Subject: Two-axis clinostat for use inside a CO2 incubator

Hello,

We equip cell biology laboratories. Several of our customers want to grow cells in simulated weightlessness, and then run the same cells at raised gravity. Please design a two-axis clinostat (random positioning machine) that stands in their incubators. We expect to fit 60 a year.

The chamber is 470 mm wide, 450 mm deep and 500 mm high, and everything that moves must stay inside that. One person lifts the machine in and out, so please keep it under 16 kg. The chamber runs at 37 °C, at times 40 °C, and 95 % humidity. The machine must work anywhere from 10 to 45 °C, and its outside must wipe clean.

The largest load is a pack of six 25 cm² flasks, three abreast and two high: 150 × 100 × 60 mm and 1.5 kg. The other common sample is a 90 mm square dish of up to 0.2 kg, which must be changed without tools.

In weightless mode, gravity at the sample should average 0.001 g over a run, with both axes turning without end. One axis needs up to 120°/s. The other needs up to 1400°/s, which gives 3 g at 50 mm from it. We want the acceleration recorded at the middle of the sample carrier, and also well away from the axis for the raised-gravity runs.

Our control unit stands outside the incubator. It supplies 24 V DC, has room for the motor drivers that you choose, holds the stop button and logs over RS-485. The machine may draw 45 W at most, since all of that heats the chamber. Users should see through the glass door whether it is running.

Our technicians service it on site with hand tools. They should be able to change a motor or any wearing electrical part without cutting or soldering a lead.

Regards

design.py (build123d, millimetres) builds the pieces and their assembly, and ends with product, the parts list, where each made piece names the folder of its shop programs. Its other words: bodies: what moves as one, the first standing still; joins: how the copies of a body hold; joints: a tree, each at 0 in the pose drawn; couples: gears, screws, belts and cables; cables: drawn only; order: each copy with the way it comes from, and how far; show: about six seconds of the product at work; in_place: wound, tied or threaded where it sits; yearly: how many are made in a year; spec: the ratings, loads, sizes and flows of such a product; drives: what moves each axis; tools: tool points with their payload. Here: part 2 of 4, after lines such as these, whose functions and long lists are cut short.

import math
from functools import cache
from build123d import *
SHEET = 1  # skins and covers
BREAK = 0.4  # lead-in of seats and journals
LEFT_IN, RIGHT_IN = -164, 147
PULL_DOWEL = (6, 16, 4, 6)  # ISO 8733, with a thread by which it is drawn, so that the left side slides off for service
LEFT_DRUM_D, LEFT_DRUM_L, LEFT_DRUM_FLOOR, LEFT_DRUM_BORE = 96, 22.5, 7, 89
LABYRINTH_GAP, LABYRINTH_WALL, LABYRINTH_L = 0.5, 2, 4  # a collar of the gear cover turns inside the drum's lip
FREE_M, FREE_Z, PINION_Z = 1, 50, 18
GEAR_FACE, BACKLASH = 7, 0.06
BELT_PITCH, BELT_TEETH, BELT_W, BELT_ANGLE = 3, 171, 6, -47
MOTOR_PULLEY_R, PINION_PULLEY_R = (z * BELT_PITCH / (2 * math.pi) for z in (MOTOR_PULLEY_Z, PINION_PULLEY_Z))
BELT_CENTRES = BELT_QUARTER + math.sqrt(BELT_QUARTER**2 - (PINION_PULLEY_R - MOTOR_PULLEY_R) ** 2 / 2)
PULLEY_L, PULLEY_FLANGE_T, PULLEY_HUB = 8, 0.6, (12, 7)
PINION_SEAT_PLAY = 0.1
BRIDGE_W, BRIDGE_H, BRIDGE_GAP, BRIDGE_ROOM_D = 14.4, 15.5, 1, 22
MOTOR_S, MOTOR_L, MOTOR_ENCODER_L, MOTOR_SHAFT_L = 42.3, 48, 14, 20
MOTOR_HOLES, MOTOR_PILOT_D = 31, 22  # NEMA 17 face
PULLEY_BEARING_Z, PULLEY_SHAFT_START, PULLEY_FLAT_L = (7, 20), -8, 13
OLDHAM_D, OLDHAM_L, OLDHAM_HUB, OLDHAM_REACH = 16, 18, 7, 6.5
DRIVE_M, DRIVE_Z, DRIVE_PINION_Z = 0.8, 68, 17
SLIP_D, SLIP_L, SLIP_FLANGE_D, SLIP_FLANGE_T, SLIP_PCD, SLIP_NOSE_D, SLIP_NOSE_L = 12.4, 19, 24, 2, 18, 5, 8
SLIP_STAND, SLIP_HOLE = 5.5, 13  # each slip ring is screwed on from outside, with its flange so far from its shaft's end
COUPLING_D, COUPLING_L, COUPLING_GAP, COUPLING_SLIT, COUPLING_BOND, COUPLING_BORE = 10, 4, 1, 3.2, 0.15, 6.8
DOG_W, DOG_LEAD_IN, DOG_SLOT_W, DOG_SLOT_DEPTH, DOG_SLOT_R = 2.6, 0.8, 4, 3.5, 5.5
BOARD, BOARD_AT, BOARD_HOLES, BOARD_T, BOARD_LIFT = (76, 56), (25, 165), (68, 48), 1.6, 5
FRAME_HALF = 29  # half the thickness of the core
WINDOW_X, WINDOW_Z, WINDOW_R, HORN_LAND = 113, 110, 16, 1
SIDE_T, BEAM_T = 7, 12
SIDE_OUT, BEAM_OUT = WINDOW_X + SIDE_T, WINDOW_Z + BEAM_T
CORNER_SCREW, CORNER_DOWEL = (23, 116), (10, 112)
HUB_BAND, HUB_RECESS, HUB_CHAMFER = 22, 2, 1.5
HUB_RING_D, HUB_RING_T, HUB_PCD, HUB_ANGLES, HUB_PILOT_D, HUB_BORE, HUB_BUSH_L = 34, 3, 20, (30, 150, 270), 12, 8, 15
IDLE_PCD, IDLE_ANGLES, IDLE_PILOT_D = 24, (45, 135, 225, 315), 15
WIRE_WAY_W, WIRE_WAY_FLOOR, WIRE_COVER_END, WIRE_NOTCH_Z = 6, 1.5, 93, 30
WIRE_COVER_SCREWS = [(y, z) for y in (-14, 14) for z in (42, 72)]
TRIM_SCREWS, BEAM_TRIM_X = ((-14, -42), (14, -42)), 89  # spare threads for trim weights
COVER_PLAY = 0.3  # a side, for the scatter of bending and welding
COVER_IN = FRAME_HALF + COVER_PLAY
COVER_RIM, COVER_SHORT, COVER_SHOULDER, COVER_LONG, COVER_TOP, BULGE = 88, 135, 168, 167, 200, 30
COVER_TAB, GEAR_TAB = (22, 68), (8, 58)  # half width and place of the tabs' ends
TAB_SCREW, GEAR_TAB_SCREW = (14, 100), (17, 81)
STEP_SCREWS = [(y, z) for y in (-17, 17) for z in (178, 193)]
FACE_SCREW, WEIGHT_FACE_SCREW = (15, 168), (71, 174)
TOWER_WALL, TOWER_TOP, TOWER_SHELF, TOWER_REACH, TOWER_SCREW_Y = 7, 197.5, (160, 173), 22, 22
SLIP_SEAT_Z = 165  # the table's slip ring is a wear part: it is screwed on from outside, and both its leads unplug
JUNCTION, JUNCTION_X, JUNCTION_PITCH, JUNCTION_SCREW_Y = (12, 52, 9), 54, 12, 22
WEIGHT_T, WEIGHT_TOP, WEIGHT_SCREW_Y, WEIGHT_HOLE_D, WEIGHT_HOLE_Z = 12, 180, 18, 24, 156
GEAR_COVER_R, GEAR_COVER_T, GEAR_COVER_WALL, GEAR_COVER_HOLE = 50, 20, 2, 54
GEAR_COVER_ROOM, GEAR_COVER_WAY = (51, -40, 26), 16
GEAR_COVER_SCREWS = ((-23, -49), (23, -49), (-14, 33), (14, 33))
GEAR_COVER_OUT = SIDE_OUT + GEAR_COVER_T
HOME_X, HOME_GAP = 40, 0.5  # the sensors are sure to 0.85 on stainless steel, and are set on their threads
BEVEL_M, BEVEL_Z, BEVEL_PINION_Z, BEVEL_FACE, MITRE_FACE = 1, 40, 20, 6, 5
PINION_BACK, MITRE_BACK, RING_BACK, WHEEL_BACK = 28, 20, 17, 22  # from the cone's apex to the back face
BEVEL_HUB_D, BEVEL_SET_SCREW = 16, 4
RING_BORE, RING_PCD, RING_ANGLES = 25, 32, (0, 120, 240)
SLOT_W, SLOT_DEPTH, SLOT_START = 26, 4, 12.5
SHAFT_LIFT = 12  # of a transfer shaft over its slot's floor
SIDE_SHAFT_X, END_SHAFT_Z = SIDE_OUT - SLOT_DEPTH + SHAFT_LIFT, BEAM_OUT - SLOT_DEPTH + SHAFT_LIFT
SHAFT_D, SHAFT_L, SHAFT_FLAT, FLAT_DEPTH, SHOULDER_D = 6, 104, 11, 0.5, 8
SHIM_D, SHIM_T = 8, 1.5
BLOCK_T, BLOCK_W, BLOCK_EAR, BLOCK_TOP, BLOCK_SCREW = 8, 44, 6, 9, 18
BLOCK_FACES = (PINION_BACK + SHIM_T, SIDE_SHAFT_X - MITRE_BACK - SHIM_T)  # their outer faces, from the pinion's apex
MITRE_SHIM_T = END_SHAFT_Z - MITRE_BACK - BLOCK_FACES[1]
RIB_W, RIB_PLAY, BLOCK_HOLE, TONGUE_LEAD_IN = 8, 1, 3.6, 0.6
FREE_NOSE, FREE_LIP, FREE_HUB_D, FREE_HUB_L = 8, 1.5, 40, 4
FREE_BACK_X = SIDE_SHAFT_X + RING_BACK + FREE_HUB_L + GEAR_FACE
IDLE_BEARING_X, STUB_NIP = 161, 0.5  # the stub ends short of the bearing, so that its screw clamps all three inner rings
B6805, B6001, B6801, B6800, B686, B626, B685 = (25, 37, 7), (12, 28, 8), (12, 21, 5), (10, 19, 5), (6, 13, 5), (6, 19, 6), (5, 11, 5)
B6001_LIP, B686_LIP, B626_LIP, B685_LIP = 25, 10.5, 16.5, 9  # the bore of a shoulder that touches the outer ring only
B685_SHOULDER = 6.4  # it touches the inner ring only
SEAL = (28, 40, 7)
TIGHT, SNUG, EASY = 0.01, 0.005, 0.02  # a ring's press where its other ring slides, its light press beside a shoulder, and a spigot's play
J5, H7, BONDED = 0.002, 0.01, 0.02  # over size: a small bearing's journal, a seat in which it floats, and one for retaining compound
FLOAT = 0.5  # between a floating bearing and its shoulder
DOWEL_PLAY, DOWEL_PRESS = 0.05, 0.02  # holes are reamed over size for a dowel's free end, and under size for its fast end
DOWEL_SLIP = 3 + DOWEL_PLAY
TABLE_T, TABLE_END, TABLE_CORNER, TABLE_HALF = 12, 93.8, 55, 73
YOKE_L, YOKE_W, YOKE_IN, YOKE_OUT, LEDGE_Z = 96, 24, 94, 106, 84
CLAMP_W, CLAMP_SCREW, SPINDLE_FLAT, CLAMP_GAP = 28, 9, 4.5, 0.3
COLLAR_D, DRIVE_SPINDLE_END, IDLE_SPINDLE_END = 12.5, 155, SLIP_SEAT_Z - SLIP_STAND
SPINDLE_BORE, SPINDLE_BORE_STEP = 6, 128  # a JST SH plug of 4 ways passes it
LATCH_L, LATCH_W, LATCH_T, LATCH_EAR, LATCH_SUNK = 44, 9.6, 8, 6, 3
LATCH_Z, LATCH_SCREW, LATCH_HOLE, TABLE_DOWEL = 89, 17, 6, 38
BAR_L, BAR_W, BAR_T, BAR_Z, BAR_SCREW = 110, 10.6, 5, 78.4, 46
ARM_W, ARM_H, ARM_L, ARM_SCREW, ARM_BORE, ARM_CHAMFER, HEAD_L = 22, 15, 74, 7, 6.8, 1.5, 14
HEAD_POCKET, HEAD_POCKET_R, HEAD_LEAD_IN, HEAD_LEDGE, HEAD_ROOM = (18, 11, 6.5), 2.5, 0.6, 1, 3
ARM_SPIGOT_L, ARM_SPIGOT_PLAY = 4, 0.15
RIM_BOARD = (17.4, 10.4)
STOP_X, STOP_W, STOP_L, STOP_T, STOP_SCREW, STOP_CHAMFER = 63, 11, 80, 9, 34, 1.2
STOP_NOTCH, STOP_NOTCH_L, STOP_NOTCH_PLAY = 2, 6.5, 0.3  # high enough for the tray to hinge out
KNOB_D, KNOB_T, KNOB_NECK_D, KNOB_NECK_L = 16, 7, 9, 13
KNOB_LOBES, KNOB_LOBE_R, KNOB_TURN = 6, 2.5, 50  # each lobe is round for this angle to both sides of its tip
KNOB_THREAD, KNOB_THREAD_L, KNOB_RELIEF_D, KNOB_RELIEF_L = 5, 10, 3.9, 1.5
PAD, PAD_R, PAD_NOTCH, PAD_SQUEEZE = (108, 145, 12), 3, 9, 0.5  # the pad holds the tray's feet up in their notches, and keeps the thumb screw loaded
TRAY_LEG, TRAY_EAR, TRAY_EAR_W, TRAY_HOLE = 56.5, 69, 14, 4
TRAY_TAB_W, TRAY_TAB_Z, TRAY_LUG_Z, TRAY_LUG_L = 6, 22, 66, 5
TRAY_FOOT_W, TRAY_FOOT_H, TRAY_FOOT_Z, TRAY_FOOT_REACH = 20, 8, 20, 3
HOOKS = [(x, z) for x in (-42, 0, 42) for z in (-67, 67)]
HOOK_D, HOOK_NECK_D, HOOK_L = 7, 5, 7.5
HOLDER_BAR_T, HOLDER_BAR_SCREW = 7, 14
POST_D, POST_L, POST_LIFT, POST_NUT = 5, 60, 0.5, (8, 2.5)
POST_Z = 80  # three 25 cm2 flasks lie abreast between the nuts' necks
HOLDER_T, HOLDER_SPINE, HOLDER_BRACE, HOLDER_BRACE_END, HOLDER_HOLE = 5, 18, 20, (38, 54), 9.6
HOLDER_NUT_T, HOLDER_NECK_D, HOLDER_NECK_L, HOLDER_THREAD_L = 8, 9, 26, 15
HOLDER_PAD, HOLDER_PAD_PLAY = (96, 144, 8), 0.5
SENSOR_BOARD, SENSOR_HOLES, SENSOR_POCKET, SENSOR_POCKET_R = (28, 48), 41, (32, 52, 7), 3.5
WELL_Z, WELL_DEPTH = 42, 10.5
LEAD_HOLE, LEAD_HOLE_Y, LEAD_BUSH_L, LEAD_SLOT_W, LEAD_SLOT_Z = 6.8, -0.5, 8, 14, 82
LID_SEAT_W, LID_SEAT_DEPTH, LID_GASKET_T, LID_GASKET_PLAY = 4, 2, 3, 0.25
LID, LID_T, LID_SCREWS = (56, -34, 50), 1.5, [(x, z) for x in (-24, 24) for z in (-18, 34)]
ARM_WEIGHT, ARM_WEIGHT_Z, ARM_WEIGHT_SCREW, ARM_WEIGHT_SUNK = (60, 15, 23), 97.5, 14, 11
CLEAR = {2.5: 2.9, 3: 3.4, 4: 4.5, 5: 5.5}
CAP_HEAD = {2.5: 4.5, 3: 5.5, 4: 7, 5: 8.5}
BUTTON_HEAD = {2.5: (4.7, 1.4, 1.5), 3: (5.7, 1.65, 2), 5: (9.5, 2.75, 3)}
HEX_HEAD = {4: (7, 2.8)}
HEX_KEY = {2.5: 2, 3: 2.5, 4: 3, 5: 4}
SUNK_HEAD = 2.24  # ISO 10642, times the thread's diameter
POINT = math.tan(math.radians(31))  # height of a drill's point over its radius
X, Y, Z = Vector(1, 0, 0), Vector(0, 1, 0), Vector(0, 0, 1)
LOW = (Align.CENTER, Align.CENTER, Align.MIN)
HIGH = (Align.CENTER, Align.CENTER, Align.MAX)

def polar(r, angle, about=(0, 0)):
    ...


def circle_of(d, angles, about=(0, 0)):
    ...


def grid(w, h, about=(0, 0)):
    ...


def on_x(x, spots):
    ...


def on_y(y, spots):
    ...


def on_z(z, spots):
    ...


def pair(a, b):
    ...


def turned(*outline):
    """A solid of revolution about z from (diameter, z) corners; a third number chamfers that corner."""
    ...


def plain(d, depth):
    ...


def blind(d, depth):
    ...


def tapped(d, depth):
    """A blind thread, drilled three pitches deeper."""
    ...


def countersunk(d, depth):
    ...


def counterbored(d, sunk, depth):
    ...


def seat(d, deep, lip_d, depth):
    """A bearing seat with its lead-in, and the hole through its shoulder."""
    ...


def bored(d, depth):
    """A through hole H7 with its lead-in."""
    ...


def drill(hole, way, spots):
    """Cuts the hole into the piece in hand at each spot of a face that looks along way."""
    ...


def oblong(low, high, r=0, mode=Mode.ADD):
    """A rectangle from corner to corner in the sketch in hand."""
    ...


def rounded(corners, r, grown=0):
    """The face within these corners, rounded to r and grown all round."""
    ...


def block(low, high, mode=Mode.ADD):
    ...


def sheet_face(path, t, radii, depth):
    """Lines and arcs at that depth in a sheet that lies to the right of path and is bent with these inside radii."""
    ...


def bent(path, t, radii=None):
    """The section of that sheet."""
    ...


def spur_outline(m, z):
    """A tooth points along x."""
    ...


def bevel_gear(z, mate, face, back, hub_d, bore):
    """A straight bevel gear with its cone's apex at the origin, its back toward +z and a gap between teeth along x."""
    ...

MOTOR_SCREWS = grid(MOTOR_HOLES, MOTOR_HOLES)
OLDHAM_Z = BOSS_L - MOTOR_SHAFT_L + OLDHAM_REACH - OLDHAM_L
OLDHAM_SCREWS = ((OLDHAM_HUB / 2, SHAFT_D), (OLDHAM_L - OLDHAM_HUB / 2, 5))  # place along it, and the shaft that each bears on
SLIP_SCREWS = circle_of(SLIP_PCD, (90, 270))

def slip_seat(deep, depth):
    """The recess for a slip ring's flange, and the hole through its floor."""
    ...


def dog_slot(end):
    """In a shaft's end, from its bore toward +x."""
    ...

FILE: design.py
def make_slip_coupling():
    """The shaft's end is z = 0. The slit goes over the rotor's lead; the dog ends flush with the nose."""
    tip = SLIP_STAND - SLIP_NOSE_L
    with BuildPart() as coupling:
        with BuildSketch(Plane.YZ):
            Polygon(*pair(DOG_W / 2 - DOG_LEAD_IN, tip), (DOG_W / 2, tip + DOG_LEAD_IN), *pair(DOG_W / 2, COUPLING_GAP)[::-1], (-DOG_W / 2, tip + DOG_LEAD_IN), align=None)
        extrude(amount=COUPLING_D / 2)
        with Locations((0, 0, COUPLING_GAP)):
            Cylinder(COUPLING_D / 2, COUPLING_L, align=LOW)
        with BuildSketch(Plane.XY.offset(tip)):
            Circle(COUPLING_D / 2)
            Circle((SLIP_NOSE_D + COUPLING_BOND) / 2, mode=Mode.SUBTRACT)
            oblong((-COUPLING_D, -COUPLING_SLIT / 2), (0, COUPLING_SLIT / 2), mode=Mode.SUBTRACT)
        extrude(amount=SLIP_NOSE_L, mode=Mode.INTERSECT)
    return coupling.part


DRIVE_PINION_HUB, DRIVE_PINION_BORE = (11.5, 7), 5


def make_drive_pinion():
    hub_d, hub_l = DRIVE_PINION_HUB
    with BuildPart() as pinion:
        extrude(spur_outline(DRIVE_M, DRIVE_PINION_Z), amount=GEAR_FACE, dir=Z)
        with Locations((0, 0, GEAR_FACE)):
            Cylinder(hub_d / 2, hub_l, align=LOW)
        drill(bored(DRIVE_PINION_BORE, GEAR_FACE + hub_l), Z, [(0, 0, GEAR_FACE + hub_l)])
        drill(plain(3, hub_d / 2), X, [(hub_d / 2, 0, GEAR_FACE + hub_l / 2)])
    return pinion.part


def make_hub_ring():
    with BuildPart() as ring:
        with BuildSketch():
            Circle(HUB_RING_D / 2)
            Circle(HUB_BORE / 2, mode=Mode.SUBTRACT)
            oblong((-WIRE_WAY_W / 2, 0), (WIRE_WAY_W / 2, HUB_RING_D), mode=Mode.SUBTRACT)  # the sensor lead lies in this
        extrude(amount=HUB_RING_T)
        drill(countersunk(4, HUB_RING_T), Z, on_z(HUB_RING_T, circle_of(HUB_PCD, HUB_ANGLES)))
    return ring.part


# ================================================================ inner drive
FREE_L = FREE_NOSE + FREE_HUB_L + GEAR_FACE
FREE_SHOULDER_X = FREE_BACK_X - FREE_L + FREE_LIP
IDLE_END_X = IDLE_BEARING_X + B6001[2]
STUB_THREAD, STUB_THREAD_L = 5, 12
SPACER_D, SPACER_BORE, SHIM_BORE = 14.5, B6801[0] + 0.1, SHAFT_D + 0.1
LONG_SPACER = FREE_BACK_X - FREE_SHOULDER_X - 2 * B6801[2]
SHORT_SPACER = IDLE_BEARING_X - FREE_BACK_X
PINION_BEARING_X = -LEFT_IN - PINION_SEAT_PLAY
PULLEY_X = PINION_BEARING_X + SHIM_T
PINION_SHAFT_L, PINION_SHOULDER = PULLEY_X + PULLEY_L - FREE_BACK_X, PINION_BEARING_X - B626[2] - FREE_BACK_X
PINION_NECK = -GEAR_FACE - BRIDGE_GAP
PINION_NOSE = PINION_NECK - B685[2] - BREAK


def make_idle_stub():
    """Its flange bears on the inside of the frame at z = 0; the free gear runs on it."""
    shoulder, end, journal = FREE_SHOULDER_X - WINDOW_X, IDLE_END_X - STUB_NIP - WINDOW_X, B6001[0] - SNUG  # its bearings slide off by hand
    with BuildPart() as stub:
        add(turned((0, -HUB_RING_T), (HUB_RING_D, -HUB_RING_T, BREAK), (HUB_RING_D, 0), (IDLE_PILOT_D - EASY, 0), (IDLE_PILOT_D - EASY, shoulder, BREAK), (journal, shoulder),
                   (journal, end, BREAK), (0, end)))
        drill(tapped(STUB_THREAD, STUB_THREAD_L), Z, [(0, 0, end)])
        drill(countersunk(3, HUB_RING_T), -Z, on_z(-HUB_RING_T, circle_of(IDLE_PCD, IDLE_ANGLES)))
    return stub.part


def sleeve(bore, d, length):
    return turned((bore, 0), (d, 0), (d, length), (bore, length))


def make_short_spacer():
    return sleeve(SPACER_BORE, SPACER_D, SHORT_SPACER)


def make_long_spacer():
    return sleeve(SPACER_BORE, SPACER_D, LONG_SPACER)


def make_gear_shim():
    return sleeve(SHIM_BORE, SHIM_D, SHIM_T)


def make_mitre_shim():
    return sleeve(SHIM_BORE, SHIM_D, MITRE_SHIM_T)


def make_free_gear():
    """The bevel ring sits on its nose, at -z."""
    with BuildPart() as gear:
        extrude(spur_outline(FREE_M, FREE_Z), amount=GEAR_FACE, dir=Z)
        add(turned((0, GEAR_FACE - FREE_L), (RING_BORE - EASY, GEAR_FACE - FREE_L, BREAK), (RING_BORE - EASY, -FREE_HUB_L), (FREE_HUB_D, -FREE_HUB_L, BREAK), (FREE_HUB_D, 0), (0, 0)))
        drill(seat(B6801[1] - TIGHT, FREE_L - FREE_LIP, 18, FREE_L), Z, [(0, 0, GEAR_FACE)])
        drill(countersunk(3, GEAR_FACE + FREE_HUB_L), Z, on_z(GEAR_FACE, circle_of(RING_PCD, RING_ANGLES)))
    return gear.part


def flat_on(d, z0, z1, depth=FLAT_DEPTH):
    """A flat toward +x for a set screw."""
    block((d / 2 - depth, -d / 2, z0), (d, d / 2, z1), Mode.SUBTRACT)


def make_pinion_shaft():
    """A bearing sits on each side of its teeth; the pulley is at +z."""
    with BuildPart() as shaft:
        extrude(spur_outline(FREE_M, PINION_Z), amount=GEAR_FACE, dir=-Z)
        add(turned((0, 0), (SHIM_D + 1.2, 0), (SHIM_D, 0.6), (SHIM_D, PINION_SHOULDER), (SHAFT_D + J5, PINION_SHOULDER), (SHAFT_D + J5, PINION_SHAFT_L, BREAK), (0, PINION_SHAFT_L)))
        add(turned((0, PINION_NOSE), (B685[0] + J5, PINION_NOSE, BREAK), (B685[0] + J5, PINION_NECK), (B685_SHOULDER, PINION_NECK), (B685_SHOULDER, -GEAR_FACE), (0, -GEAR_FACE)))
        flat_on(SHAFT_D, PINION_SHAFT_L - PULLEY_L + 1, PINION_SHAFT_L)
    return shaft.part


PULLEY_SHOULDERS, PULLEY_SHAFT_END = (PULLEY_BEARING_Z[0] + B626[2], PULLEY_BEARING_Z[1]), OLDHAM_Z + OLDHAM_REACH


def make_pulley_shaft():
    """The motor plate's face is z = 0; its bearings are pressed up to the shoulders, and the coupling is at +z."""
    journal, (near, far) = SHAFT_D + J5, PULLEY_SHOULDERS
    with BuildPart() as shaft:
        add(turned((0, PULLEY_SHAFT_START), (journal, PULLEY_SHAFT_START, BREAK), (journal, near), (SHOULDER_D, near), (SHOULDER_D, far), (journal, far), (journal, PULLEY_SHAFT_END, BREAK), (0, PULLEY_SHAFT_END)))
        flat_on(SHAFT_D, PULLEY_SHAFT_START, PULLEY_SHAFT_START + PULLEY_FLAT_L)
        flat_on(SHAFT_D, OLDHAM_Z, PULLEY_SHAFT_END)
    return shaft.part


SHAFT_START = (sum(BLOCK_FACES) - SHAFT_L) / 2
JOURNAL_L = BLOCK_FACES[0] + B686[2] - SHAFT_START
RIB = (BLOCK_FACES[0] + BLOCK_T, BLOCK_FACES[1] - BLOCK_T - RIB_PLAY)


def make_transfer_shaft():
    """Its bearings are pressed up to the shoulders."""
    journal, far = SHAFT_D + J5, SHAFT_L - JOURNAL_L
    with BuildPart() as shaft:
        add(turned((0, 0), (journal, 0, BREAK), (journal, JOURNAL_L), (SHOULDER_D, JOURNAL_L), (SHOULDER_D, far), (journal, far), (journal, SHAFT_L, BREAK), (0, SHAFT_L)))
        flat_on(SHAFT_D, 0, SHAFT_FLAT)
        flat_on(SHAFT_D, SHAFT_L - SHAFT_FLAT, SHAFT_L)
    return shaft.part


BLOCK_SEAT_Y = SLOT_DEPTH - SHAFT_LIFT  # the face on which its ears lie, from the shaft's axis


def make_bearing_block():
    """The shaft runs along z, the seat opens at z = 0, and the tongue at -y lies in the frame's slot."""
    tongue = SLOT_W / 2 - 0.03
    with BuildPart() as bearing_block:
        with BuildSketch() as outline:
            oblong((-tongue, 0.2 - SHAFT_LIFT), (tongue, BLOCK_SEAT_Y))
            oblong((-BLOCK_W / 2, BLOCK_SEAT_Y), (BLOCK_W / 2, BLOCK_SEAT_Y + BLOCK_EAR))
            oblong((-10, BLOCK_SEAT_Y), (10, BLOCK_TOP))
            fillet([v for v in outline.vertices() if abs(v.X) == 10], 3)
            chamfer(outline.vertices().group_by(Axis.Y)[0], TONGUE_LEAD_IN)
            with Locations(*pair(tongue + 0.7, BLOCK_SEAT_Y - 0.5)):  # drilled reliefs
                Circle(1.6, mode=Mode.SUBTRACT)
        extrude(amount=-BLOCK_T)
        drill(seat(B686[1] - SNUG, B686[2], B686_LIP, BLOCK_T), Z, [(0, 0, 0)])
        drill(plain(BLOCK_HOLE, BLOCK_EAR), Y, on_y(BLOCK_SEAT_Y + BLOCK_EAR, pair(BLOCK_SCREW, -BLOCK_T / 2)))
    return bearing_block.part


# ================================================================ frame
CORNER_SCREWS = pair(*CORNER_SCREW) + pair(CORNER_SCREW[0], -CORNER_SCREW[1])
CORNER_DOWELS = pair(*CORNER_DOWEL) + pair(CORNER_DOWEL[0], -CORNER_DOWEL[1])
END_BLOCK_SCREWS = [(x, y) for x in (BLOCK_FACES[0] + BLOCK_T / 2, BLOCK_FACES[1] - BLOCK_T / 2) for y in (-BLOCK_SCREW, BLOCK_SCREW)]
SIDE_BLOCK_SCREWS = [(y, -along) for along, y in END_BLOCK_SCREWS]
JUNCTION_SCREWS = [(JUNCTION_X, y) for y in (-JUNCTION_SCREW_Y, JUNCTION_SCREW_Y)]
TOWER_FACE = SHEET - BULGE
TOWER_SCREWS = [(TOWER_FACE + TOWER_WALL / 2, y) for y in (-TOWER_SCREW_Y, TOWER_SCREW_Y)]
WEIGHT_SCREWS = [(WEIGHT_FACE_SCREW[0], y) for y in (-WEIGHT_SCREW_Y, WEIGHT_SCREW_Y)]
GEAR_COVER_SUNK = 13


def make_left_side():
    """The side shaft's bearing blocks stand in the slot of its outer face."""
    with BuildPart() as side:
        block((-SIDE_OUT, -FRAME_HALF, -BEAM_OUT), (-WINDOW_X, FRAME_HALF, BEAM_OUT))
        with BuildSketch(Plane.YZ.offset(-SIDE_OUT)):
            oblong((-SLOT_W / 2, -BEAM_OUT - 10), (SLOT_W / 2, -SLOT_START), 5.5)
            oblong((-RIB_W / 2, -RIB[1]), (RIB_W / 2, -RIB[0]), mode=Mode.SUBTRACT)
        extrude(amount=SLOT_DEPTH, mode=Mode.SUBTRACT)
        with BuildSketch(Plane.YZ.offset(-SIDE_OUT)):  # room for the corner gear's hub
            oblong((-SLOT_W / 2, -BEAM_OUT - 10), (SLOT_W / 2, SLOT_DEPTH - BEAM_OUT), 5.5)
        extrude(amount=SIDE_T, mode=Mode.SUBTRACT)
        drill(bored(IDLE_PILOT_D, SIDE_T), -X, [(-SIDE_OUT, 0, 0)])
        drill(countersunk(4, SIDE_T), -X, on_x(-SIDE_OUT, CORNER_SCREWS))
        drill(plain(DOWEL_SLIP, SIDE_T), -X, on_x(-SIDE_OUT, CORNER_DOWELS))
        drill(plain(3, SIDE_T), -X, on_x(-SIDE_OUT, [*circle_of(IDLE_PCD, IDLE_ANGLES), *SIDE_BLOCK_SCREWS, *GEAR_COVER_SCREWS, *pair(*TAB_SCREW)]))
    return side.part


def make_right_side():
    """The sensor lead runs in a groove of its inner face, under a flush cover."""
    with BuildPart() as side:
        block((WINDOW_X, -FRAME_HALF, -BEAM_OUT), (SIDE_OUT, FRAME_HALF, BEAM_OUT))
        block((WINDOW_X, -FRAME_HALF, -HUB_BAND), (WINDOW_X + HUB_RECESS, FRAME_HALF, HUB_BAND), Mode.SUBTRACT)
        chamfer(side.edges().filter_by(Axis.Y).sort_by_distance((WINDOW_X, 0, -HUB_BAND))[0], HUB_CHAMFER)
        block((WINDOW_X, -FRAME_HALF, HUB_BAND), (WINDOW_X + SHEET, FRAME_HALF, WIRE_COVER_END + 0.3), Mode.SUBTRACT)
        with BuildSketch(Plane.YZ.offset(WINDOW_X)):
            SlotArc(Edge.make_line((0, HUB_RING_D / 2), (0, BEAM_OUT + 10)), WIRE_WAY_W)
        extrude(amount=SIDE_T - WIRE_WAY_FLOOR, mode=Mode.SUBTRACT)
        drill(bored(HUB_PILOT_D, SIDE_T), X, [(SIDE_OUT, 0, 0)])
        drill(countersunk(4, SIDE_T), X, on_x(SIDE_OUT, CORNER_SCREWS))
        drill(plain(CLEAR[4], SIDE_T), X, on_x(SIDE_OUT, circle_of(HUB_PCD, HUB_ANGLES)))
        drill(plain(DOWEL_SLIP, SIDE_T), X, on_x(SIDE_OUT, CORNER_DOWELS))
        drill(plain(3, SIDE_T), X, on_x(SIDE_OUT, [*WIRE_COVER_SCREWS, *TRIM_SCREWS, *pair(*TAB_SCREW), *pair(TAB_SCREW[0], -TAB_SCREW[1])]))
    return side.part


def make_wire_cover():
    with BuildPart() as cover:
        with BuildSketch():
            oblong((-FRAME_HALF, HUB_BAND), (FRAME_HALF, WIRE_COVER_END))
            SlotArc(Edge.make_line((0, 0), (0, WIRE_NOTCH_Z)), WIRE_WAY_W + 2, mode=Mode.SUBTRACT)
            with Locations(*WIRE_COVER_SCREWS):
                Circle(CLEAR[3] / 2, mode=Mode.SUBTRACT)
        extrude(amount=SHEET)
    return cover.part


def beam(over, spare):
    """An end of the frame, at +z, with the window's round corners and the seat of a spindle's two bearings, so much over their size and length."""
    with BuildPart() as part:
        with BuildSketch(Plane.XZ):
            oblong((-WINDOW_X, WINDOW_Z - WINDOW_R), (WINDOW_X, BEAM_OUT))
            RectangleRounded(2 * (WINDOW_X - HORN_LAND), 2 * WINDOW_Z, WINDOW_R, mode=Mode.SUBTRACT)
        extrude(amount=FRAME_HALF, both=True)
        drill(seat(B6800[1] + over, 2 * B6800[2] + spare, 16, BEAM_T), -Z, [(0, 0, WINDOW_Z)])
        drill(counterbored(3, 3.2, BEAM_T), -Z, on_z(WINDOW_Z, TOWER_SCREWS))
        for way in (-X, X):
            drill(tapped(4, 10), way, on_x(way.X * WINDOW_X, pair(*CORNER_SCREW)))
            drill(blind(3 - DOWEL_PRESS, 5.5), way, on_x(way.X * WINDOW_X, pair(*CORNER_DOWEL)))
    return part.part


def make_idle_beam():
    """The idle spindle's bearings float in it."""
    with BuildPart() as part:
        add(beam(H7, FLOAT))
        drill(tapped(3, 6), -Z, on_z(WINDOW_Z, pair(BEAM_TRIM_X, 0)))
        drill(tapped(3, 8), Z, on_z(BEAM_OUT, JUNCTION_SCREWS))
        drill(counterbored(4, 4.2, BEAM_T), -Z, on_z(WINDOW_Z, WEIGHT_SCREWS))
        drill(plain(5, BEAM_T), Z, [(HOME_X, 0, BEAM_OUT)])
    return part.part


def make_drive_beam():
    """It lies at the other end, turned half round; its bearings locate the table, and the end shaft's bearing blocks stand in its slot."""
    with BuildPart() as part:
        add(beam(BONDED, 0))
        with BuildSketch(Plane.XY.offset(BEAM_OUT)):
            oblong((SLOT_START, -SLOT_W / 2), (WINDOW_X + 10, SLOT_W / 2), 5.5)
            oblong((RIB[0], -RIB_W / 2), (RIB[1], RIB_W / 2), mode=Mode.SUBTRACT)
        extrude(amount=-SLOT_DEPTH, mode=Mode.SUBTRACT)
        drill(tapped(3, 7), Z, on_z(BEAM_OUT, END_BLOCK_SCREWS))
    return part.part


def make_gear_cover():
    """It lies on the left side plate at z = 0; y runs along the frame."""
    tail = 0.2 - COVER_RIM
    tangent = math.degrees(math.atan2(tail, FRAME_HALF) + math.acos(GEAR_COVER_R / math.hypot(FRAME_HALF, tail)))
    shoulder = polar(GEAR_COVER_R, tangent)
    width, low, high = GEAR_COVER_ROOM
    with BuildPart() as cover:
        with BuildSketch():
            with BuildLine():
                ThreePointArc(shoulder, (0, GEAR_COVER_R), (-shoulder[0], shoulder[1]))
                Polyline((-shoulder[0], shoulder[1]), *pair(FRAME_HALF, tail), shoulder)
            make_face()
            Circle(GEAR_COVER_HOLE / 2, mode=Mode.SUBTRACT)
        extrude(amount=GEAR_COVER_T)
        with BuildSketch(Plane.XY.offset(GEAR_COVER_T)):
            Circle(LEFT_DRUM_BORE / 2 - LABYRINTH_GAP)
            Circle(LEFT_DRUM_BORE / 2 - LABYRINTH_GAP - LABYRINTH_WALL, mode=Mode.SUBTRACT)
        extrude(amount=LABYRINTH_L)
        with BuildSketch():
            oblong((-width / 2, low), (width / 2, high), 5.5)
            oblong((-GEAR_COVER_WAY / 2, tail), (GEAR_COVER_WAY / 2, 0))
        extrude(amount=GEAR_COVER_T - GEAR_COVER_WALL, mode=Mode.SUBTRACT)
        drill(counterbored(3, GEAR_COVER_SUNK, GEAR_COVER_T), Z, on_z(GEAR_COVER_T, GEAR_COVER_SCREWS))
        drill(tapped(3, 6), Z, on_z(GEAR_COVER_T, pair(GEAR_TAB_SCREW[0], -GEAR_TAB_SCREW[1])))
    return cover.part


def make_tower():  # it carries an end cover, and at the idle end the table's slip ring
    low, high = TOWER_SHELF
    wall = TOWER_FACE + TOWER_WALL
    with BuildPart() as tower:
        with BuildSketch(Plane.XZ) as outline:
            oblong((TOWER_FACE, BEAM_OUT), (wall, TOWER_TOP))
            oblong((wall, low), (TOWER_REACH, high))
            fillet([v for v in outline.vertices() if abs(v.X - wall) < 0.01 and low - 1 < v.Y < high + 1], 8.5)
        extrude(amount=FRAME_HALF, both=True)
        drill(tapped(3, 8), -Z, on_z(BEAM_OUT, TOWER_SCREWS))
        drill(tapped(3, 6), -X, on_x(TOWER_FACE, STEP_SCREWS[::2]))
        drill(plain(3, TOWER_WALL), -X, on_x(TOWER_FACE, STEP_SCREWS[1::2]))
        for way in (-Y, Y):
            drill(tapped(3, 6), way, on_y(way.Y * FRAME_HALF, [FACE_SCREW]))
        drill(slip_seat(high - SLIP_SEAT_Z, high - low), Z, [(0, 0, high)])
        drill(plain(2.5, high - low), Z, on_z(high, SLIP_SCREWS))
    return tower.part


def make_balance_weight():  # with the arm's counterweight it offsets the bevel train at the other end
    x = WEIGHT_FACE_SCREW[0]
    with BuildPart() as weight:
        block((x - WEIGHT_T / 2, -FRAME_HALF, BEAM_OUT), (x + WEIGHT_T / 2, FRAME_HALF, WEIGHT_TOP))
        drill(plain(WEIGHT_HOLE_D, WEIGHT_T), X, [(x + WEIGHT_T / 2, 0, WEIGHT_HOLE_Z)])  # sized to balance the frame; the sensor lead passes through it
        drill(tapped(4, 9.5), -Z, on_z(BEAM_OUT, WEIGHT_SCREWS))
        for way in (-Y, Y):
            drill(tapped(3, 6), way, on_y(way.Y * FRAME_HALF, [WEIGHT_FACE_SCREW]))
    return weight.part


# ---------------------------------------------------------------- end covers: a band and two faces each, TIG welded and mirror polished
COVER_X = SIDE_OUT + COVER_PLAY + SHEET
GEAR_COVER_X = GEAR_COVER_OUT + COVER_PLAY + SHEET


def cover_path(long_x, short_end, long_end):
    return ((-COVER_X, short_end), (-COVER_X, COVER_SHORT), (-BULGE, COVER_SHOULDER), (-BULGE, COVER_TOP), (BULGE, COVER_TOP), (long_x, COVER_LONG), (long_x, long_end))


IDLE_BAND = cover_path(COVER_X, COVER_TAB[1], COVER_TAB[1])
DRIVE_BAND = cover_path(GEAR_COVER_X, COVER_TAB[1], GEAR_TAB[1])


def cover_band(path, long_tab, long_screw):
    with BuildPart() as band:
        extrude(Plane.XZ * bent(path, SHEET), amount=COVER_IN, both=True)
        for x, (half, end), screw in ((path[0][0], COVER_TAB, TAB_SCREW), (path[-1][0], long_tab, long_screw)):
            with BuildSketch(Plane.YZ.offset(x)):
                Polygon((half, end), (COVER_IN, end), (COVER_IN, COVER_RIM), align=None)
                mirror(about=Plane.YZ)
                with Locations(*pair(*screw)):
                    Circle(2)
            extrude(amount=SHEET, both=True, mode=Mode.SUBTRACT)
        drill(plain(4, SHEET), -X, on_x(-BULGE, STEP_SCREWS))
    return band.part

def cover_face(long_x, screws):
    edges = sheet_face(cover_path(long_x, COVER_RIM, COVER_RIM), SHEET, [SHEET] * 5, 0)
    with BuildPart() as face:
        with BuildSketch():
            add(Face(Wire([*edges, Edge.make_line(edges[-1] @ 1, edges[0] @ 0)])))
            RectangleRounded(2 * WINDOW_X, 2 * WINDOW_Z, WINDOW_R + HORN_LAND, mode=Mode.SUBTRACT)
            with Locations(*screws):
                Circle(2, mode=Mode.SUBTRACT)
        extrude(amount=SHEET, dir=Z)
    return face.part


def make_idle_cover_band():
    return cover_band(IDLE_BAND, COVER_TAB, TAB_SCREW)


def make_drive_cover_band():
    return cover_band(DRIVE_BAND, GEAR_TAB, GEAR_TAB_SCREW)


def make_idle_cover_face():
    return cover_face(COVER_X, [FACE_SCREW, WEIGHT_FACE_SCREW])


def make_drive_cover_face():
    return cover_face(GEAR_COVER_X, [FACE_SCREW])


# ================================================================ table
FACE_Y = TABLE_T / 2
SPINDLE_GROOVE = WINDOW_Z + 2 * B6800[2]
CLAMP_SCREWS = pair(CLAMP_SCREW, (YOKE_IN + YOKE_OUT) / 2)
BAR_SCREWS = pair(BAR_SCREW, BAR_Z) + pair(BAR_SCREW, -BAR_Z)
SENSOR_SCREWS = [(0, -SENSOR_HOLES / 2), (0, SENSOR_HOLES / 2)]
ARM_WEIGHT_SCREWS = pair(ARM_WEIGHT_SCREW, (YOKE_IN + YOKE_OUT) / 2)
HOLDER_BAR_SCREWS = grid(2 * HOLDER_BAR_SCREW, 2 * BAR_Z)
POSTS = [(0, -POST_Z), (0, POST_Z)]
LEAD_MOUTH = (0, -LEAD_SLOT_Z, FACE_Y + LEAD_HOLE_Y)
STOP_SUNK = 4


def spindle(end, bore, grooves):
    """A flat toward +x lies under the yoke's clamp."""
    journal, d = B6800[0] + J5, B6800[0] - EASY
    rings = [corner for z, before in zip(grooves, (journal, d)) for corner in ((before, z), (9.5, z), (9.5, z + 1.1), (d, z + 1.1))]
    with BuildPart() as part:
        add(turned((bore, YOKE_IN + 0.2), (d, YOKE_IN + 0.2, BREAK), (d, YOKE_OUT), (COLLAR_D, YOKE_OUT), (COLLAR_D, WINDOW_Z), (journal, WINDOW_Z), *rings, (d, end, BREAK), (bore, end)))
        flat_on(B6800[0], YOKE_IN, YOKE_OUT, B6800[0] / 2 - SPINDLE_FLAT)
    return part.part


def make_idle_spindle():  # hollow for the sensor lead; the slot in its end turns the slip ring
    with BuildPart() as part:
        add(spindle(IDLE_SPINDLE_END, SPINDLE_BORE, [SPINDLE_GROOVE]))
        drill(blind(COUPLING_BORE, IDLE_SPINDLE_END - SPINDLE_BORE_STEP), Z, [(0, 0, IDLE_SPINDLE_END)])
        dog_slot(IDLE_SPINDLE_END)
    return part.part


def make_drive_spindle():
    back = END_SHAFT_Z + WHEEL_BACK
    with BuildPart() as part:
        add(spindle(DRIVE_SPINDLE_END, 0, [SPINDLE_GROOVE, back]))
        flat_on(B6800[0], back - BEVEL_SET_SCREW - 3, back - BEVEL_SET_SCREW + 3)
    return part.part


def make_yoke():
    """The table lies on its ledge."""
    floor = CLAMP_GAP - SPINDLE_FLAT
    with BuildPart() as yoke:
        block((-YOKE_L / 2, -YOKE_W / 2, YOKE_IN), (YOKE_L / 2, YOKE_W / 2, YOKE_OUT))
        block((-YOKE_L / 2, FACE_Y, LEDGE_Z), (YOKE_L / 2, YOKE_W / 2, YOKE_IN))
        block((-CLAMP_W / 2 - 0.1, -YOKE_W / 2, YOKE_IN), (CLAMP_W / 2 + 0.1, floor, YOKE_OUT), Mode.SUBTRACT)
        drill(plain(B6800[0], YOKE_OUT - YOKE_IN), Z, [(0, 0, YOKE_OUT)])
        drill(tapped(3, 9), -Y, on_y(floor, CLAMP_SCREWS))
        drill(plain(3, YOKE_W / 2 - FACE_Y), -Y, on_y(FACE_Y, pair(LATCH_SCREW, LATCH_Z)))
        drill(plain(3 - DOWEL_PRESS, YOKE_W / 2 - FACE_Y), -Y, on_y(FACE_Y, pair(TABLE_DOWEL, LATCH_Z)))
        drill(tapped(4, 9), Y, on_y(YOKE_W / 2, ARM_WEIGHT_SCREWS))  # at the idle end, for the arm's counterweight
        drill(plain(4, YOKE_OUT - YOKE_IN), Z, [(HOME_X, 0, YOKE_OUT)])  # at the idle end, for the steel flag that the home sensor sees
    return yoke.part


def make_spindle_clamp():
    with BuildPart() as clamp:
        Box(CLAMP_W, YOKE_OUT - YOKE_IN, YOKE_W / 2 - SPINDLE_FLAT, align=HIGH)
        drill(countersunk(3, YOKE_W / 2 - SPINDLE_FLAT), Z, on_z(0, pair(CLAMP_SCREW, 0)))
    return clamp.part


def pocket_outline(grown=0):
    """The sensor's pocket with the well for its leads; y runs toward the drive end."""
    width, length, _ = SENSOR_POCKET
    return rounded((*pair(width / 2, -WELL_Z), *pair(width / 2, length / 2)[::-1]), SENSOR_POCKET_R, grown)


def make_table():
    """Its back is z = TABLE_T, with the sensor's pocket at the centre; y runs toward the drive end."""
    width, length, depth = SENSOR_POCKET
    back = Plane.XY.offset(TABLE_T)
    with BuildPart() as table:
        with BuildSketch():
            with BuildLine():
                for s in (-1, 1):
                    ThreePointArc((s * TABLE_CORNER, -TABLE_END), (s * TABLE_HALF, 0), (s * TABLE_CORNER, TABLE_END))
                    Line(*pair(TABLE_CORNER, s * TABLE_END))
            make_face()
            oblong((-LEAD_SLOT_W / 2, -TABLE_END - 10), (LEAD_SLOT_W / 2, -LEAD_SLOT_Z), SENSOR_POCKET_R, Mode.SUBTRACT)  # the two leads meet in this
        extrude(amount=TABLE_T)
        extrude(back * pocket_outline(LID_SEAT_W), amount=LID_SEAT_DEPTH, dir=-Z, mode=Mode.SUBTRACT)
        extrude(back * pocket_outline(), amount=depth, dir=-Z, mode=Mode.SUBTRACT)
        with BuildSketch(back):  # the board lies on the ledges at the ends of this
            RectangleRounded(width, SENSOR_HOLES - 7, SENSOR_POCKET_R)
        extrude(amount=-depth - 1, mode=Mode.SUBTRACT)
        with BuildSketch(back):
            oblong((-width / 2, -WELL_Z), (width / 2, -length / 2), SENSOR_POCKET_R)
        extrude(amount=-WELL_DEPTH, mode=Mode.SUBTRACT)
        drill(plain(LEAD_HOLE, LEAD_SLOT_Z - WELL_Z), -Y, [LEAD_MOUTH])
        drill(plain(2.5, TABLE_T), Z, on_z(TABLE_T, SENSOR_SCREWS))
        drill(plain(CLEAR[3], TABLE_T), Z, on_z(TABLE_T, grid(2 * LATCH_SCREW, 2 * LATCH_Z)))
        drill(plain(DOWEL_SLIP, TABLE_T), Z, on_z(TABLE_T, pair(TABLE_DOWEL, LATCH_Z)))  # dowelled at the drive end
        drill(plain(CLEAR[3], TABLE_T), Z, on_z(TABLE_T, pair(TABLE_DOWEL, -LATCH_Z)))
        drill(plain(3, TABLE_T), Z, on_z(TABLE_T, BAR_SCREWS + HOLDER_BAR_SCREWS + grid(2 * STOP_X, 2 * STOP_SCREW)))
        drill(plain(KNOB_THREAD, TABLE_T), Z, on_z(TABLE_T, pair(STOP_X, 0)))
        drill(tapped(3, 6), Z, [(x, -z, TABLE_T) for x, z in LID_SCREWS])
    return table.part


def make_sensor_board():
    with BuildPart() as board:
        with BuildSketch():
            RectangleRounded(*SENSOR_BOARD, 2)
            with Locations(*SENSOR_SCREWS):
                Circle(2.7 / 2, mode=Mode.SUBTRACT)
        extrude(amount=BOARD_T)
    return board.part


def make_sensor_lid():
    width, low, high = LID
    with BuildPart() as lid:
        with BuildSketch():
            oblong((-width / 2, low), (width / 2, high), 3)
            with Locations(*LID_SCREWS):
                Circle(CLEAR[3] / 2, mode=Mode.SUBTRACT)
        extrude(amount=LID_T)
    return lid.part


def make_lid_gasket():  # at its free thickness
    with BuildPart() as gasket:
        extrude(pocket_outline(LID_SEAT_W - LID_GASKET_PLAY) - pocket_outline(LID_GASKET_PLAY), amount=LID_GASKET_T, dir=Z)
    return gasket.part


def make_arm_counterweight():
    with BuildPart() as weight:
        with Locations((0, ARM_WEIGHT_Z)):
            Box(*ARM_WEIGHT, align=LOW)
        drill(counterbored(4, ARM_WEIGHT_SUNK, ARM_WEIGHT[2]), Z, on_z(ARM_WEIGHT[2], ARM_WEIGHT_SCREWS))
    return weight.part


def make_holder_clamp():  # the posts' lock nuts lie in its holes when it is run down
    x, y = HOLDER_BRACE_END
    with BuildPart() as clamp:
        with BuildSketch():
            SlotCenterPoint((0, 0), POSTS[1], HOLDER_SPINE)
            for s in (-1, 1):
                SlotCenterPoint((0, 0), (s * x, y), HOLDER_BRACE)
            fillet(vertices().filter_by(lambda v: abs(v.X) < HOLDER_SPINE and abs(v.Y) < y), 2)
            with Locations(*POSTS):
                Circle(HOLDER_HOLE / 2, mode=Mode.SUBTRACT)
        extrude(amount=HOLDER_T)
    return clamp.part


HOLDER_NUT_L = HOLDER_NUT_T + HOLDER_NECK_L


def lobed_knob(t):
    """It stands on z = 0; its round lobes run into round hollows without an edge, so that it wipes clean."""
    step, centre = 180 / KNOB_LOBES, KNOB_D / 2 - KNOB_LOBE_R
    sine = lambda a: math.sin(math.radians(a))
    hollow = KNOB_LOBE_R + centre * (sine(KNOB_TURN) - sine(step)) / sine(KNOB_TURN - step)
    meet = lambda a, side: polar(KNOB_LOBE_R, a + side * KNOB_TURN, polar(centre, a))
    edges = []
    for k in range(KNOB_LOBES):
        a = 2 * step * k
        edges.append(Edge.make_three_point_arc(meet(a, -1), polar(KNOB_D / 2, a), meet(a, 1)))
        edges.append(Edge.make_three_point_arc(meet(a, 1), polar(hollow, a + step), meet(a + 2 * step, -1)))
    with BuildPart() as knob:
        extrude(Face(Wire(edges)), amount=t, dir=Z)
        for end in (0, -1):
            chamfer(knob.edges().group_by(Axis.Z)[end], 0.8)
    return knob.part


def make_holder_nut():  # its thread lies at the neck's end
    start = HOLDER_NUT_L - HOLDER_THREAD_L
    with BuildPart() as holder_nut:
        add(lobed_knob(HOLDER_NUT_T))
        add(turned((0, HOLDER_NUT_T), (HOLDER_NECK_D, HOLDER_NUT_T), (HOLDER_NECK_D, HOLDER_NUT_L, 0.8), (0, HOLDER_NUT_L)))
        add(turned((0, 0), (CLEAR[POST_D], 0), (CLEAR[POST_D], start), (POST_D, start + POINT * (CLEAR[POST_D] - POST_D) / 2), (POST_D, HOLDER_NUT_L), (0, HOLDER_NUT_L)), mode=Mode.SUBTRACT)
    return holder_nut.part


def make_holder_pad():  # at its free thickness; it lies round the sensor's lid
    (width, low, high), play = LID, HOLDER_PAD_PLAY
    with BuildPart() as pad:
        with BuildSketch():
            RectangleRounded(*HOLDER_PAD[:2], PAD_R)
            oblong((-width / 2 - play, low - play), (width / 2 + play, high + play), PAD_R, Mode.SUBTRACT)
        extrude(amount=HOLDER_PAD[2])
    return pad.part


def make_table_clamp():
    """It holds an end of the table on the yoke; the sensor arm stands on the one at the idle end."""
    with BuildPart() as clamp:
        Box(LATCH_L, LATCH_W, LATCH_EAR, align=LOW)
        Box(ARM_W, LATCH_W, LATCH_T, align=LOW)
        drill(counterbored(3, LATCH_SUNK, LATCH_EAR), Z, on_z(LATCH_EAR, pair(LATCH_SCREW, 0)))
        drill(countersunk(3, LATCH_T), -Z, on_z(0, pair(ARM_SCREW, 0)))
        drill(plain(LATCH_HOLE, LATCH_T), Z, [(0, 0, LATCH_T)])
    return clamp.part


def make_sensor_arm():
    """It carries the accelerometer that reads the load at the rim in hypergravity; its bore is in line with the clamp's, and its JST SUR plug of 4 ways passes both."""
    with BuildPart() as arm:
        with BuildSketch():
            Rectangle(ARM_W, ARM_H)
        extrude(amount=ARM_L)
        chamfer(arm.edges().filter_by(Axis.Z), ARM_CHAMFER)
        with BuildSketch(Plane.XY.offset(ARM_L)):
            RectangleRounded(HEAD_POCKET[0] - ARM_SPIGOT_PLAY, HEAD_POCKET[1] - ARM_SPIGOT_PLAY, HEAD_POCKET_R)
        extrude(amount=ARM_SPIGOT_L)
        drill(plain(ARM_BORE, ARM_L + ARM_SPIGOT_L), -Z, [(0, 0, 0)])
        drill(tapped(3, 9), -Z, on_z(0, pair(ARM_SCREW, 0)))
    return arm.part


def make_sensor_head():
    """It lies on the arm's end at z = 0."""
    width, height, depth = HEAD_POCKET
    with BuildPart() as head:
        Box(ARM_W, ARM_H, HEAD_L, align=LOW)
        chamfer(head.edges().filter_by(Axis.Z), ARM_CHAMFER)
        chamfer(head.edges().group_by(Axis.Z)[-1], ARM_CHAMFER)
        with BuildSketch():
            RectangleRounded(width, height, HEAD_POCKET_R)
        extrude(amount=depth, mode=Mode.SUBTRACT)
        chamfer(head.faces().sort_by(Axis.Z)[0].inner_wires()[0].edges(), HEAD_LEAD_IN)
        with BuildSketch():  # room for the board's parts
            RectangleRounded(width - 2 * HEAD_LEDGE, height - 2 * HEAD_LEDGE, HEAD_POCKET_R)
        extrude(amount=depth + HEAD_ROOM, mode=Mode.SUBTRACT)
    return head.part


def make_rim_accelerometer():
    with BuildPart() as board:
        with BuildSketch():
            RectangleRounded(*RIM_BOARD, 2)
        extrude(amount=BOARD_T)
    return board.part


def end_bar(t, post_y, *screws):
    """Its top is z = 0; the thread halfway along it takes a holder's post."""
    with BuildPart() as bar:
        Box(BAR_L, BAR_W, t, align=HIGH)
        drill(countersunk(3, t), Z, on_z(0, [at for x in screws for at in pair(x, 0)]))
        drill(plain(POST_D, t), Z, [(0, post_y, 0)])
    return bar.part


def make_end_bar():
    return end_bar(BAR_T, 0, BAR_SCREW)


def make_holder_bar():  # two more screws take the post's pull
    return end_bar(HOLDER_BAR_T, POST_Z - BAR_Z, BAR_SCREW, HOLDER_BAR_SCREW)


def make_side_stop():
    """The tray's two feet lie in its notches."""
    with BuildPart() as stop:
        Box(STOP_W, STOP_L, STOP_T, align=LOW)
        chamfer(stop.edges().filter_by(Axis.Y).group_by(Axis.Z)[-1], STOP_CHAMFER)
        with BuildSketch():
            with Locations((STOP_W / 2, -TRAY_FOOT_Z), (STOP_W / 2, TRAY_FOOT_Z)):
                RectangleRounded(2 * STOP_NOTCH_L, TRAY_FOOT_W + STOP_NOTCH_PLAY, 3)
        extrude(amount=STOP_NOTCH, mode=Mode.SUBTRACT)
        drill(counterbored(3, STOP_SUNK, STOP_T), Z, [(0, s * STOP_SCREW, STOP_T) for s in (-1, 1)])
    return stop.part


def make_thumb_screw():
    with BuildPart() as thumb_screw:
        add(turned((0, -KNOB_THREAD_L), (KNOB_THREAD, -KNOB_THREAD_L, 0.5), (KNOB_THREAD, -KNOB_RELIEF_L), (KNOB_RELIEF_D, -KNOB_RELIEF_L), (KNOB_RELIEF_D, 0),
                   (KNOB_NECK_D, 0), (KNOB_NECK_D, KNOB_NECK_L), (0, KNOB_NECK_L)))
        add(Pos(0, 0, KNOB_NECK_L) * lobed_knob(KNOB_T))
    return thumb_screw.part


def make_pad():  # at its free thickness
    with BuildPart() as pad:
        with BuildSketch():
            RectangleRounded(*PAD[:2], PAD_R)
            for x, y in HOOKS:  # notches for the heads of the hooks' screws
                SlotArc(Edge.make_line((x, y), (x, 2 * y)), PAD_NOTCH, mode=Mode.SUBTRACT)
        extrude(amount=PAD[2])
    return pad.part


TRAY_TOP, TRAY_TOE = PAD[2] - PAD_SQUEEZE + SHEET, STOP_X - STOP_W / 2 + TRAY_FOOT_REACH
TRAY = ((-TRAY_TOE, STOP_NOTCH), (-TRAY_LEG, STOP_NOTCH), (-TRAY_LEG, TRAY_TOP), (TRAY_LEG, TRAY_TOP), (TRAY_LEG, SHEET), (TRAY_EAR, SHEET))


def make_tray():
    """It lies on the pad, with its two feet hooked under the side stop and its ear on the table at z = 0."""
    with BuildPart() as tray:
        extrude(Plane.XZ * bent(TRAY, SHEET), amount=PAD[1] / 2, both=True)
        with BuildSketch():
            RectangleRounded(*PAD[:2], PAD_R)
            oblong((-TRAY_TOE, -TRAY_LUG_Z - TRAY_TAB_W / 2), (0, TRAY_LUG_Z + TRAY_TAB_W / 2))
            oblong((0, -TRAY_EAR_W / 2), (TRAY_EAR, TRAY_EAR_W / 2))
            Circle(TRAY_HOLE / 2, mode=Mode.SUBTRACT)
            with Locations((STOP_X, 0)):
                Circle(CLEAR[KNOB_THREAD] / 2, mode=Mode.SUBTRACT)
            with Locations(*HOOKS):
                Circle(CLEAR[3] / 2, mode=Mode.SUBTRACT)
        extrude(amount=TRAY_TOP, mode=Mode.INTERSECT)
        with BuildSketch(Plane.YZ.offset(-PAD[0] / 2)):  # of this side only the feet, their legs and two lugs for the pad are left
            oblong((-PAD[1] / 2, 0), (PAD[1] / 2, TRAY_TOP))
            for y, width, low, high in ((TRAY_FOOT_Z, TRAY_FOOT_W, 0, TRAY_FOOT_H), (TRAY_TAB_Z, TRAY_TAB_W, 0, TRAY_TOP), (TRAY_LUG_Z, TRAY_TAB_W, TRAY_TOP - TRAY_LUG_L, TRAY_TOP)):
                with Locations(*pair(y, (low + high) / 2)):
                    Rectangle(width, high - low, mode=Mode.SUBTRACT)
        extrude(amount=PAD[0] / 2 - TRAY_TOE, mode=Mode.SUBTRACT)
    return tray.part


def make_band_hook():
    return turned((3, 0), (HOOK_NECK_D, 0), (HOOK_NECK_D, HOOK_L - 2), (HOOK_D, HOOK_L - 2), (HOOK_D, HOOK_L, 0.5), (3, HOOK_L))


# ================================================================ bought parts
def hex_socket(key, top, depth):
    with BuildPart() as socket:
        with BuildSketch(Plane.XY.offset(top)):
            RegularPolygon(key / 2, 6, major_radius=False)
        extrude(amount=-depth)
    return socket.part


@cache
def screw(head, d, length):
    shank = ((0, -length), (d, -length, 0.1 * d))
    if head == "cap":
        return turned(*shank, (d, 0), (CAP_HEAD[d], 0), (CAP_HEAD[d], d, 0.1 * d), (0, d)) - hex_socket(HEX_KEY[d], d, 0.55 * d)
    if head == "button":
        across, high, key = BUTTON_HEAD[d]
        return turned(*shank, (d, 0), (across, 0), (across, 0.15 * high), (0.8 * across, 0.65 * high), (0.5 * across, high), (0, high)) - hex_socket(key, high, 0.6 * high)
    if head == "hex":
        return turned(*shank, (d, 0), (0, 0)) + nut(0, *HEX_HEAD[d])
    if head == "sunk":
        return turned(*shank, (d, d * (1 - SUNK_HEAD) / 2), (SUNK_HEAD * d, 0), (0, 0)) - hex_socket(HEX_KEY[d] - 0.5, 0, 0.44 * d)
    return turned(*shank, (d, 0), (0, 0)) - hex_socket(d / 2, 0, 0.39 * length)


@cache
def dowel(d, length):
    return turned((0, 0), (d, 0, d / 10), (d, length, d / 10), (0, length))


def make_pull_dowel():
    d, length, thread_d, thread_l = PULL_DOWEL
    with BuildPart() as pin:
        add(dowel(d, length))
        drill(tapped(thread_d, thread_l), -Z, [(0, 0, 0)])
    return pin.part


@cache
def nut(d, flats, t):
    with BuildPart() as part:
        with BuildSketch():
            RegularPolygon(flats / 2, 6, major_radius=False)
            if d:
                Circle(d / 2, mode=Mode.SUBTRACT)
        extrude(amount=t)
    return part.part


@cache
def inner_ring(bearing):
    bore, d, width = bearing
    outside = bore + 0.32 * (d - bore)
    return turned((bore, 0, 0.25), (outside, 0), (outside, width), (bore, width, 0.25))


@cache
def outer_ring(bearing):
    bore, d, width = bearing
    inside = bore + 0.32 * (d - bore) + 0.4
    return turned((inside, 0), (d, 0, 0.3), (d, width, 0.3), (inside, width))


def snap_ring(bore, d, t):
    with BuildPart() as ring:
        add(sleeve(bore, d, t))
        block((0, -bore / 8, 0), (d, bore / 8, t), Mode.SUBTRACT)
    return ring.part


def make_shaft_seal():
    d, outside, w = SEAL
    return turned((d + 3, 0), (outside, 0, 0.5), (outside, w, 0.5), (outside - 3, w), (outside - 3, 2), (d + 4, 2), (d + 4, w - 0.5), (d + 3, w - 0.5), (d, w - 2), (d + 3, 2))


def make_motor():
    """Its face is z = 0; the encoder sits on the rear end."""
    with BuildPart() as motor:
        Box(MOTOR_S, MOTOR_S, MOTOR_L, align=HIGH)
        chamfer(motor.edges().filter_by(Axis.Z), 4.5)
        Cylinder(MOTOR_PILOT_D / 2, 2, align=LOW)
        with Locations((0, 0, -MOTOR_L)):
            Cylinder(19, MOTOR_ENCODER_L, align=HIGH)
        drill(plain(5.2, 9), Z, [(0, 0, 2)])
        drill(plain(3, 4.5), Z, on_z(0, MOTOR_SCREWS))
    return motor.part


def make_motor_shaft():
    with BuildPart() as shaft:
        add(turned((0, -6.8), (5, -6.8), (5, MOTOR_SHAFT_L, 0.3), (0, MOTOR_SHAFT_L)))
        flat_on(5, MOTOR_SHAFT_L - 15, MOTOR_SHAFT_L)
    return shaft.part


def make_motor_coupling():  # its two hubs and the disc that slides between them are drawn as one
    (_, near), (_, far) = OLDHAM_SCREWS
    with BuildPart() as coupling:
        add(turned((0, 0), (OLDHAM_D, 0, BREAK), (OLDHAM_D, OLDHAM_L, BREAK), (0, OLDHAM_L)))
        drill(bored(near, OLDHAM_HUB), -Z, [(0, 0, 0)])
        drill(bored(far, OLDHAM_HUB), Z, [(0, 0, OLDHAM_L)])
        drill(plain(3, OLDHAM_D / 2), X, [(OLDHAM_D / 2, 0, z) for z, _ in OLDHAM_SCREWS])
    return coupling.part


BELT_LAND, BELT_BACK, BELT_TOOTH = 0.38, 0.8, 1.15
BELT_LEAVES = math.degrees(math.acos((PINION_PULLEY_R - MOTOR_PULLEY_R) / BELT_CENTRES))  # the angle at which it meets both pulleys
BELT_RUN = BELT_CENTRES * math.sin(math.radians(BELT_LEAVES))
MOTOR_PULLEY_SCREW, PINION_PULLEY_SCREW = -PULLEY_HUB[1] / 2, PULLEY_L / 2


def pulley(teeth, flange_d, bore, screw_z):
    """A set screw below z = 0 is in a hub."""
    r = teeth * BELT_PITCH / (2 * math.pi) - BELT_LAND
    with BuildPart() as part:
        with BuildSketch():
            Circle(r)
            with PolarLocations(r, teeth):
                SlotCenterToCenter(0.6, 2, mode=Mode.SUBTRACT)
        extrude(amount=PULLEY_L)
        with Locations((0, 0, 0), (0, 0, PULLEY_L - PULLEY_FLANGE_T)):
            Cylinder(flange_d / 2, PULLEY_FLANGE_T, align=LOW)
        if screw_z < 0:
            Cylinder(PULLEY_HUB[0] / 2, PULLEY_HUB[1], align=HIGH)
        drill(plain(bore, PULLEY_L + PULLEY_HUB[1]), Z, [(0, 0, PULLEY_L)])
        drill(plain(3, r), X, [(r, 0, screw_z)])
    return part.part


def belt_point(s, out):
    """The point s along the pitch line and so far outside it; the pinion's pulley is at the origin, and the motor's along x."""
    s %= BELT_PITCH * BELT_TEETH
    wrap = 2 * math.radians(BELT_LEAVES) * MOTOR_PULLEY_R
    if s < BELT_RUN:
        return polar(s, BELT_LEAVES - 90, polar(PINION_PULLEY_R + out, BELT_LEAVES))
    if s < BELT_RUN + wrap:
        return polar(MOTOR_PULLEY_R + out, BELT_LEAVES - math.degrees((s - BELT_RUN) / MOTOR_PULLEY_R), (BELT_CENTRES, 0))
    back = 2 * BELT_RUN + wrap - s
    if back > 0:
        return polar(back, 90 - BELT_LEAVES, polar(PINION_PULLEY_R + out, -BELT_LEAVES))
    return polar(PINION_PULLEY_R + out, math.degrees(back / PINION_PULLEY_R) - BELT_LEAVES)


def belt(start):
    """Its first tooth lies at start."""
    tooth = ((-0.95, 0), (-0.45, BELT_TOOTH), (0.45, BELT_TOOTH), (0.95, 0))
    large = [polar(PINION_PULLEY_R + BELT_BACK, a) for a in (BELT_LEAVES, 180, -BELT_LEAVES)]
    small = [polar(MOTOR_PULLEY_R + BELT_BACK, a, (BELT_CENTRES, 0)) for a in (-BELT_LEAVES, 0, BELT_LEAVES)]
    with BuildPart() as part:
        with BuildSketch():
            with BuildLine():
                for arc, other in ((large, small), (small, large)):
                    ThreePointArc(*arc)
                    Line(arc[-1], other[0])
            make_face()
            Polygon(*[belt_point(start + k * BELT_PITCH + s, -BELT_LAND - h) for k in range(BELT_TEETH) for s, h in tooth][::-1], align=None, mode=Mode.SUBTRACT)
        extrude(amount=BELT_W / 2, both=True)
    return part.part


def make_bevel_ring():
    with BuildPart() as ring:
        add(bevel_gear(BEVEL_Z, BEVEL_PINION_Z, BEVEL_FACE, RING_BACK, 0, RING_BORE))
        drill(plain(3, 5.8), Z, on_z(RING_BACK, circle_of(RING_PCD, RING_ANGLES)))
    return ring.part


def make_slip_ring():
    """Its flange seats at z = 0, with the body toward +z."""
    with BuildPart() as case:
        add(turned((SLIP_NOSE_D + 0.2, -SLIP_FLANGE_T), (SLIP_FLANGE_D, -SLIP_FLANGE_T), (SLIP_FLANGE_D, 0), (SLIP_D, 0), (SLIP_D, SLIP_L, 0.5), (0, SLIP_L), (0, 12), (SLIP_NOSE_D + 0.2, 12)))
        drill(plain(CLEAR[2.5], SLIP_FLANGE_T), Z, on_z(0, SLIP_SCREWS))
    return case.part


def make_slip_rotor():
    return turned((0, -SLIP_FLANGE_T - SLIP_NOSE_L), (SLIP_NOSE_D, -SLIP_FLANGE_T - SLIP_NOSE_L, 0.3), (SLIP_NOSE_D, 11.9), (0, 11.9))


JUNCTION_SOCKETS = [(0, k * JUNCTION_PITCH) for k in (0, 1, -1)]  # for the two slip rings and the home sensor
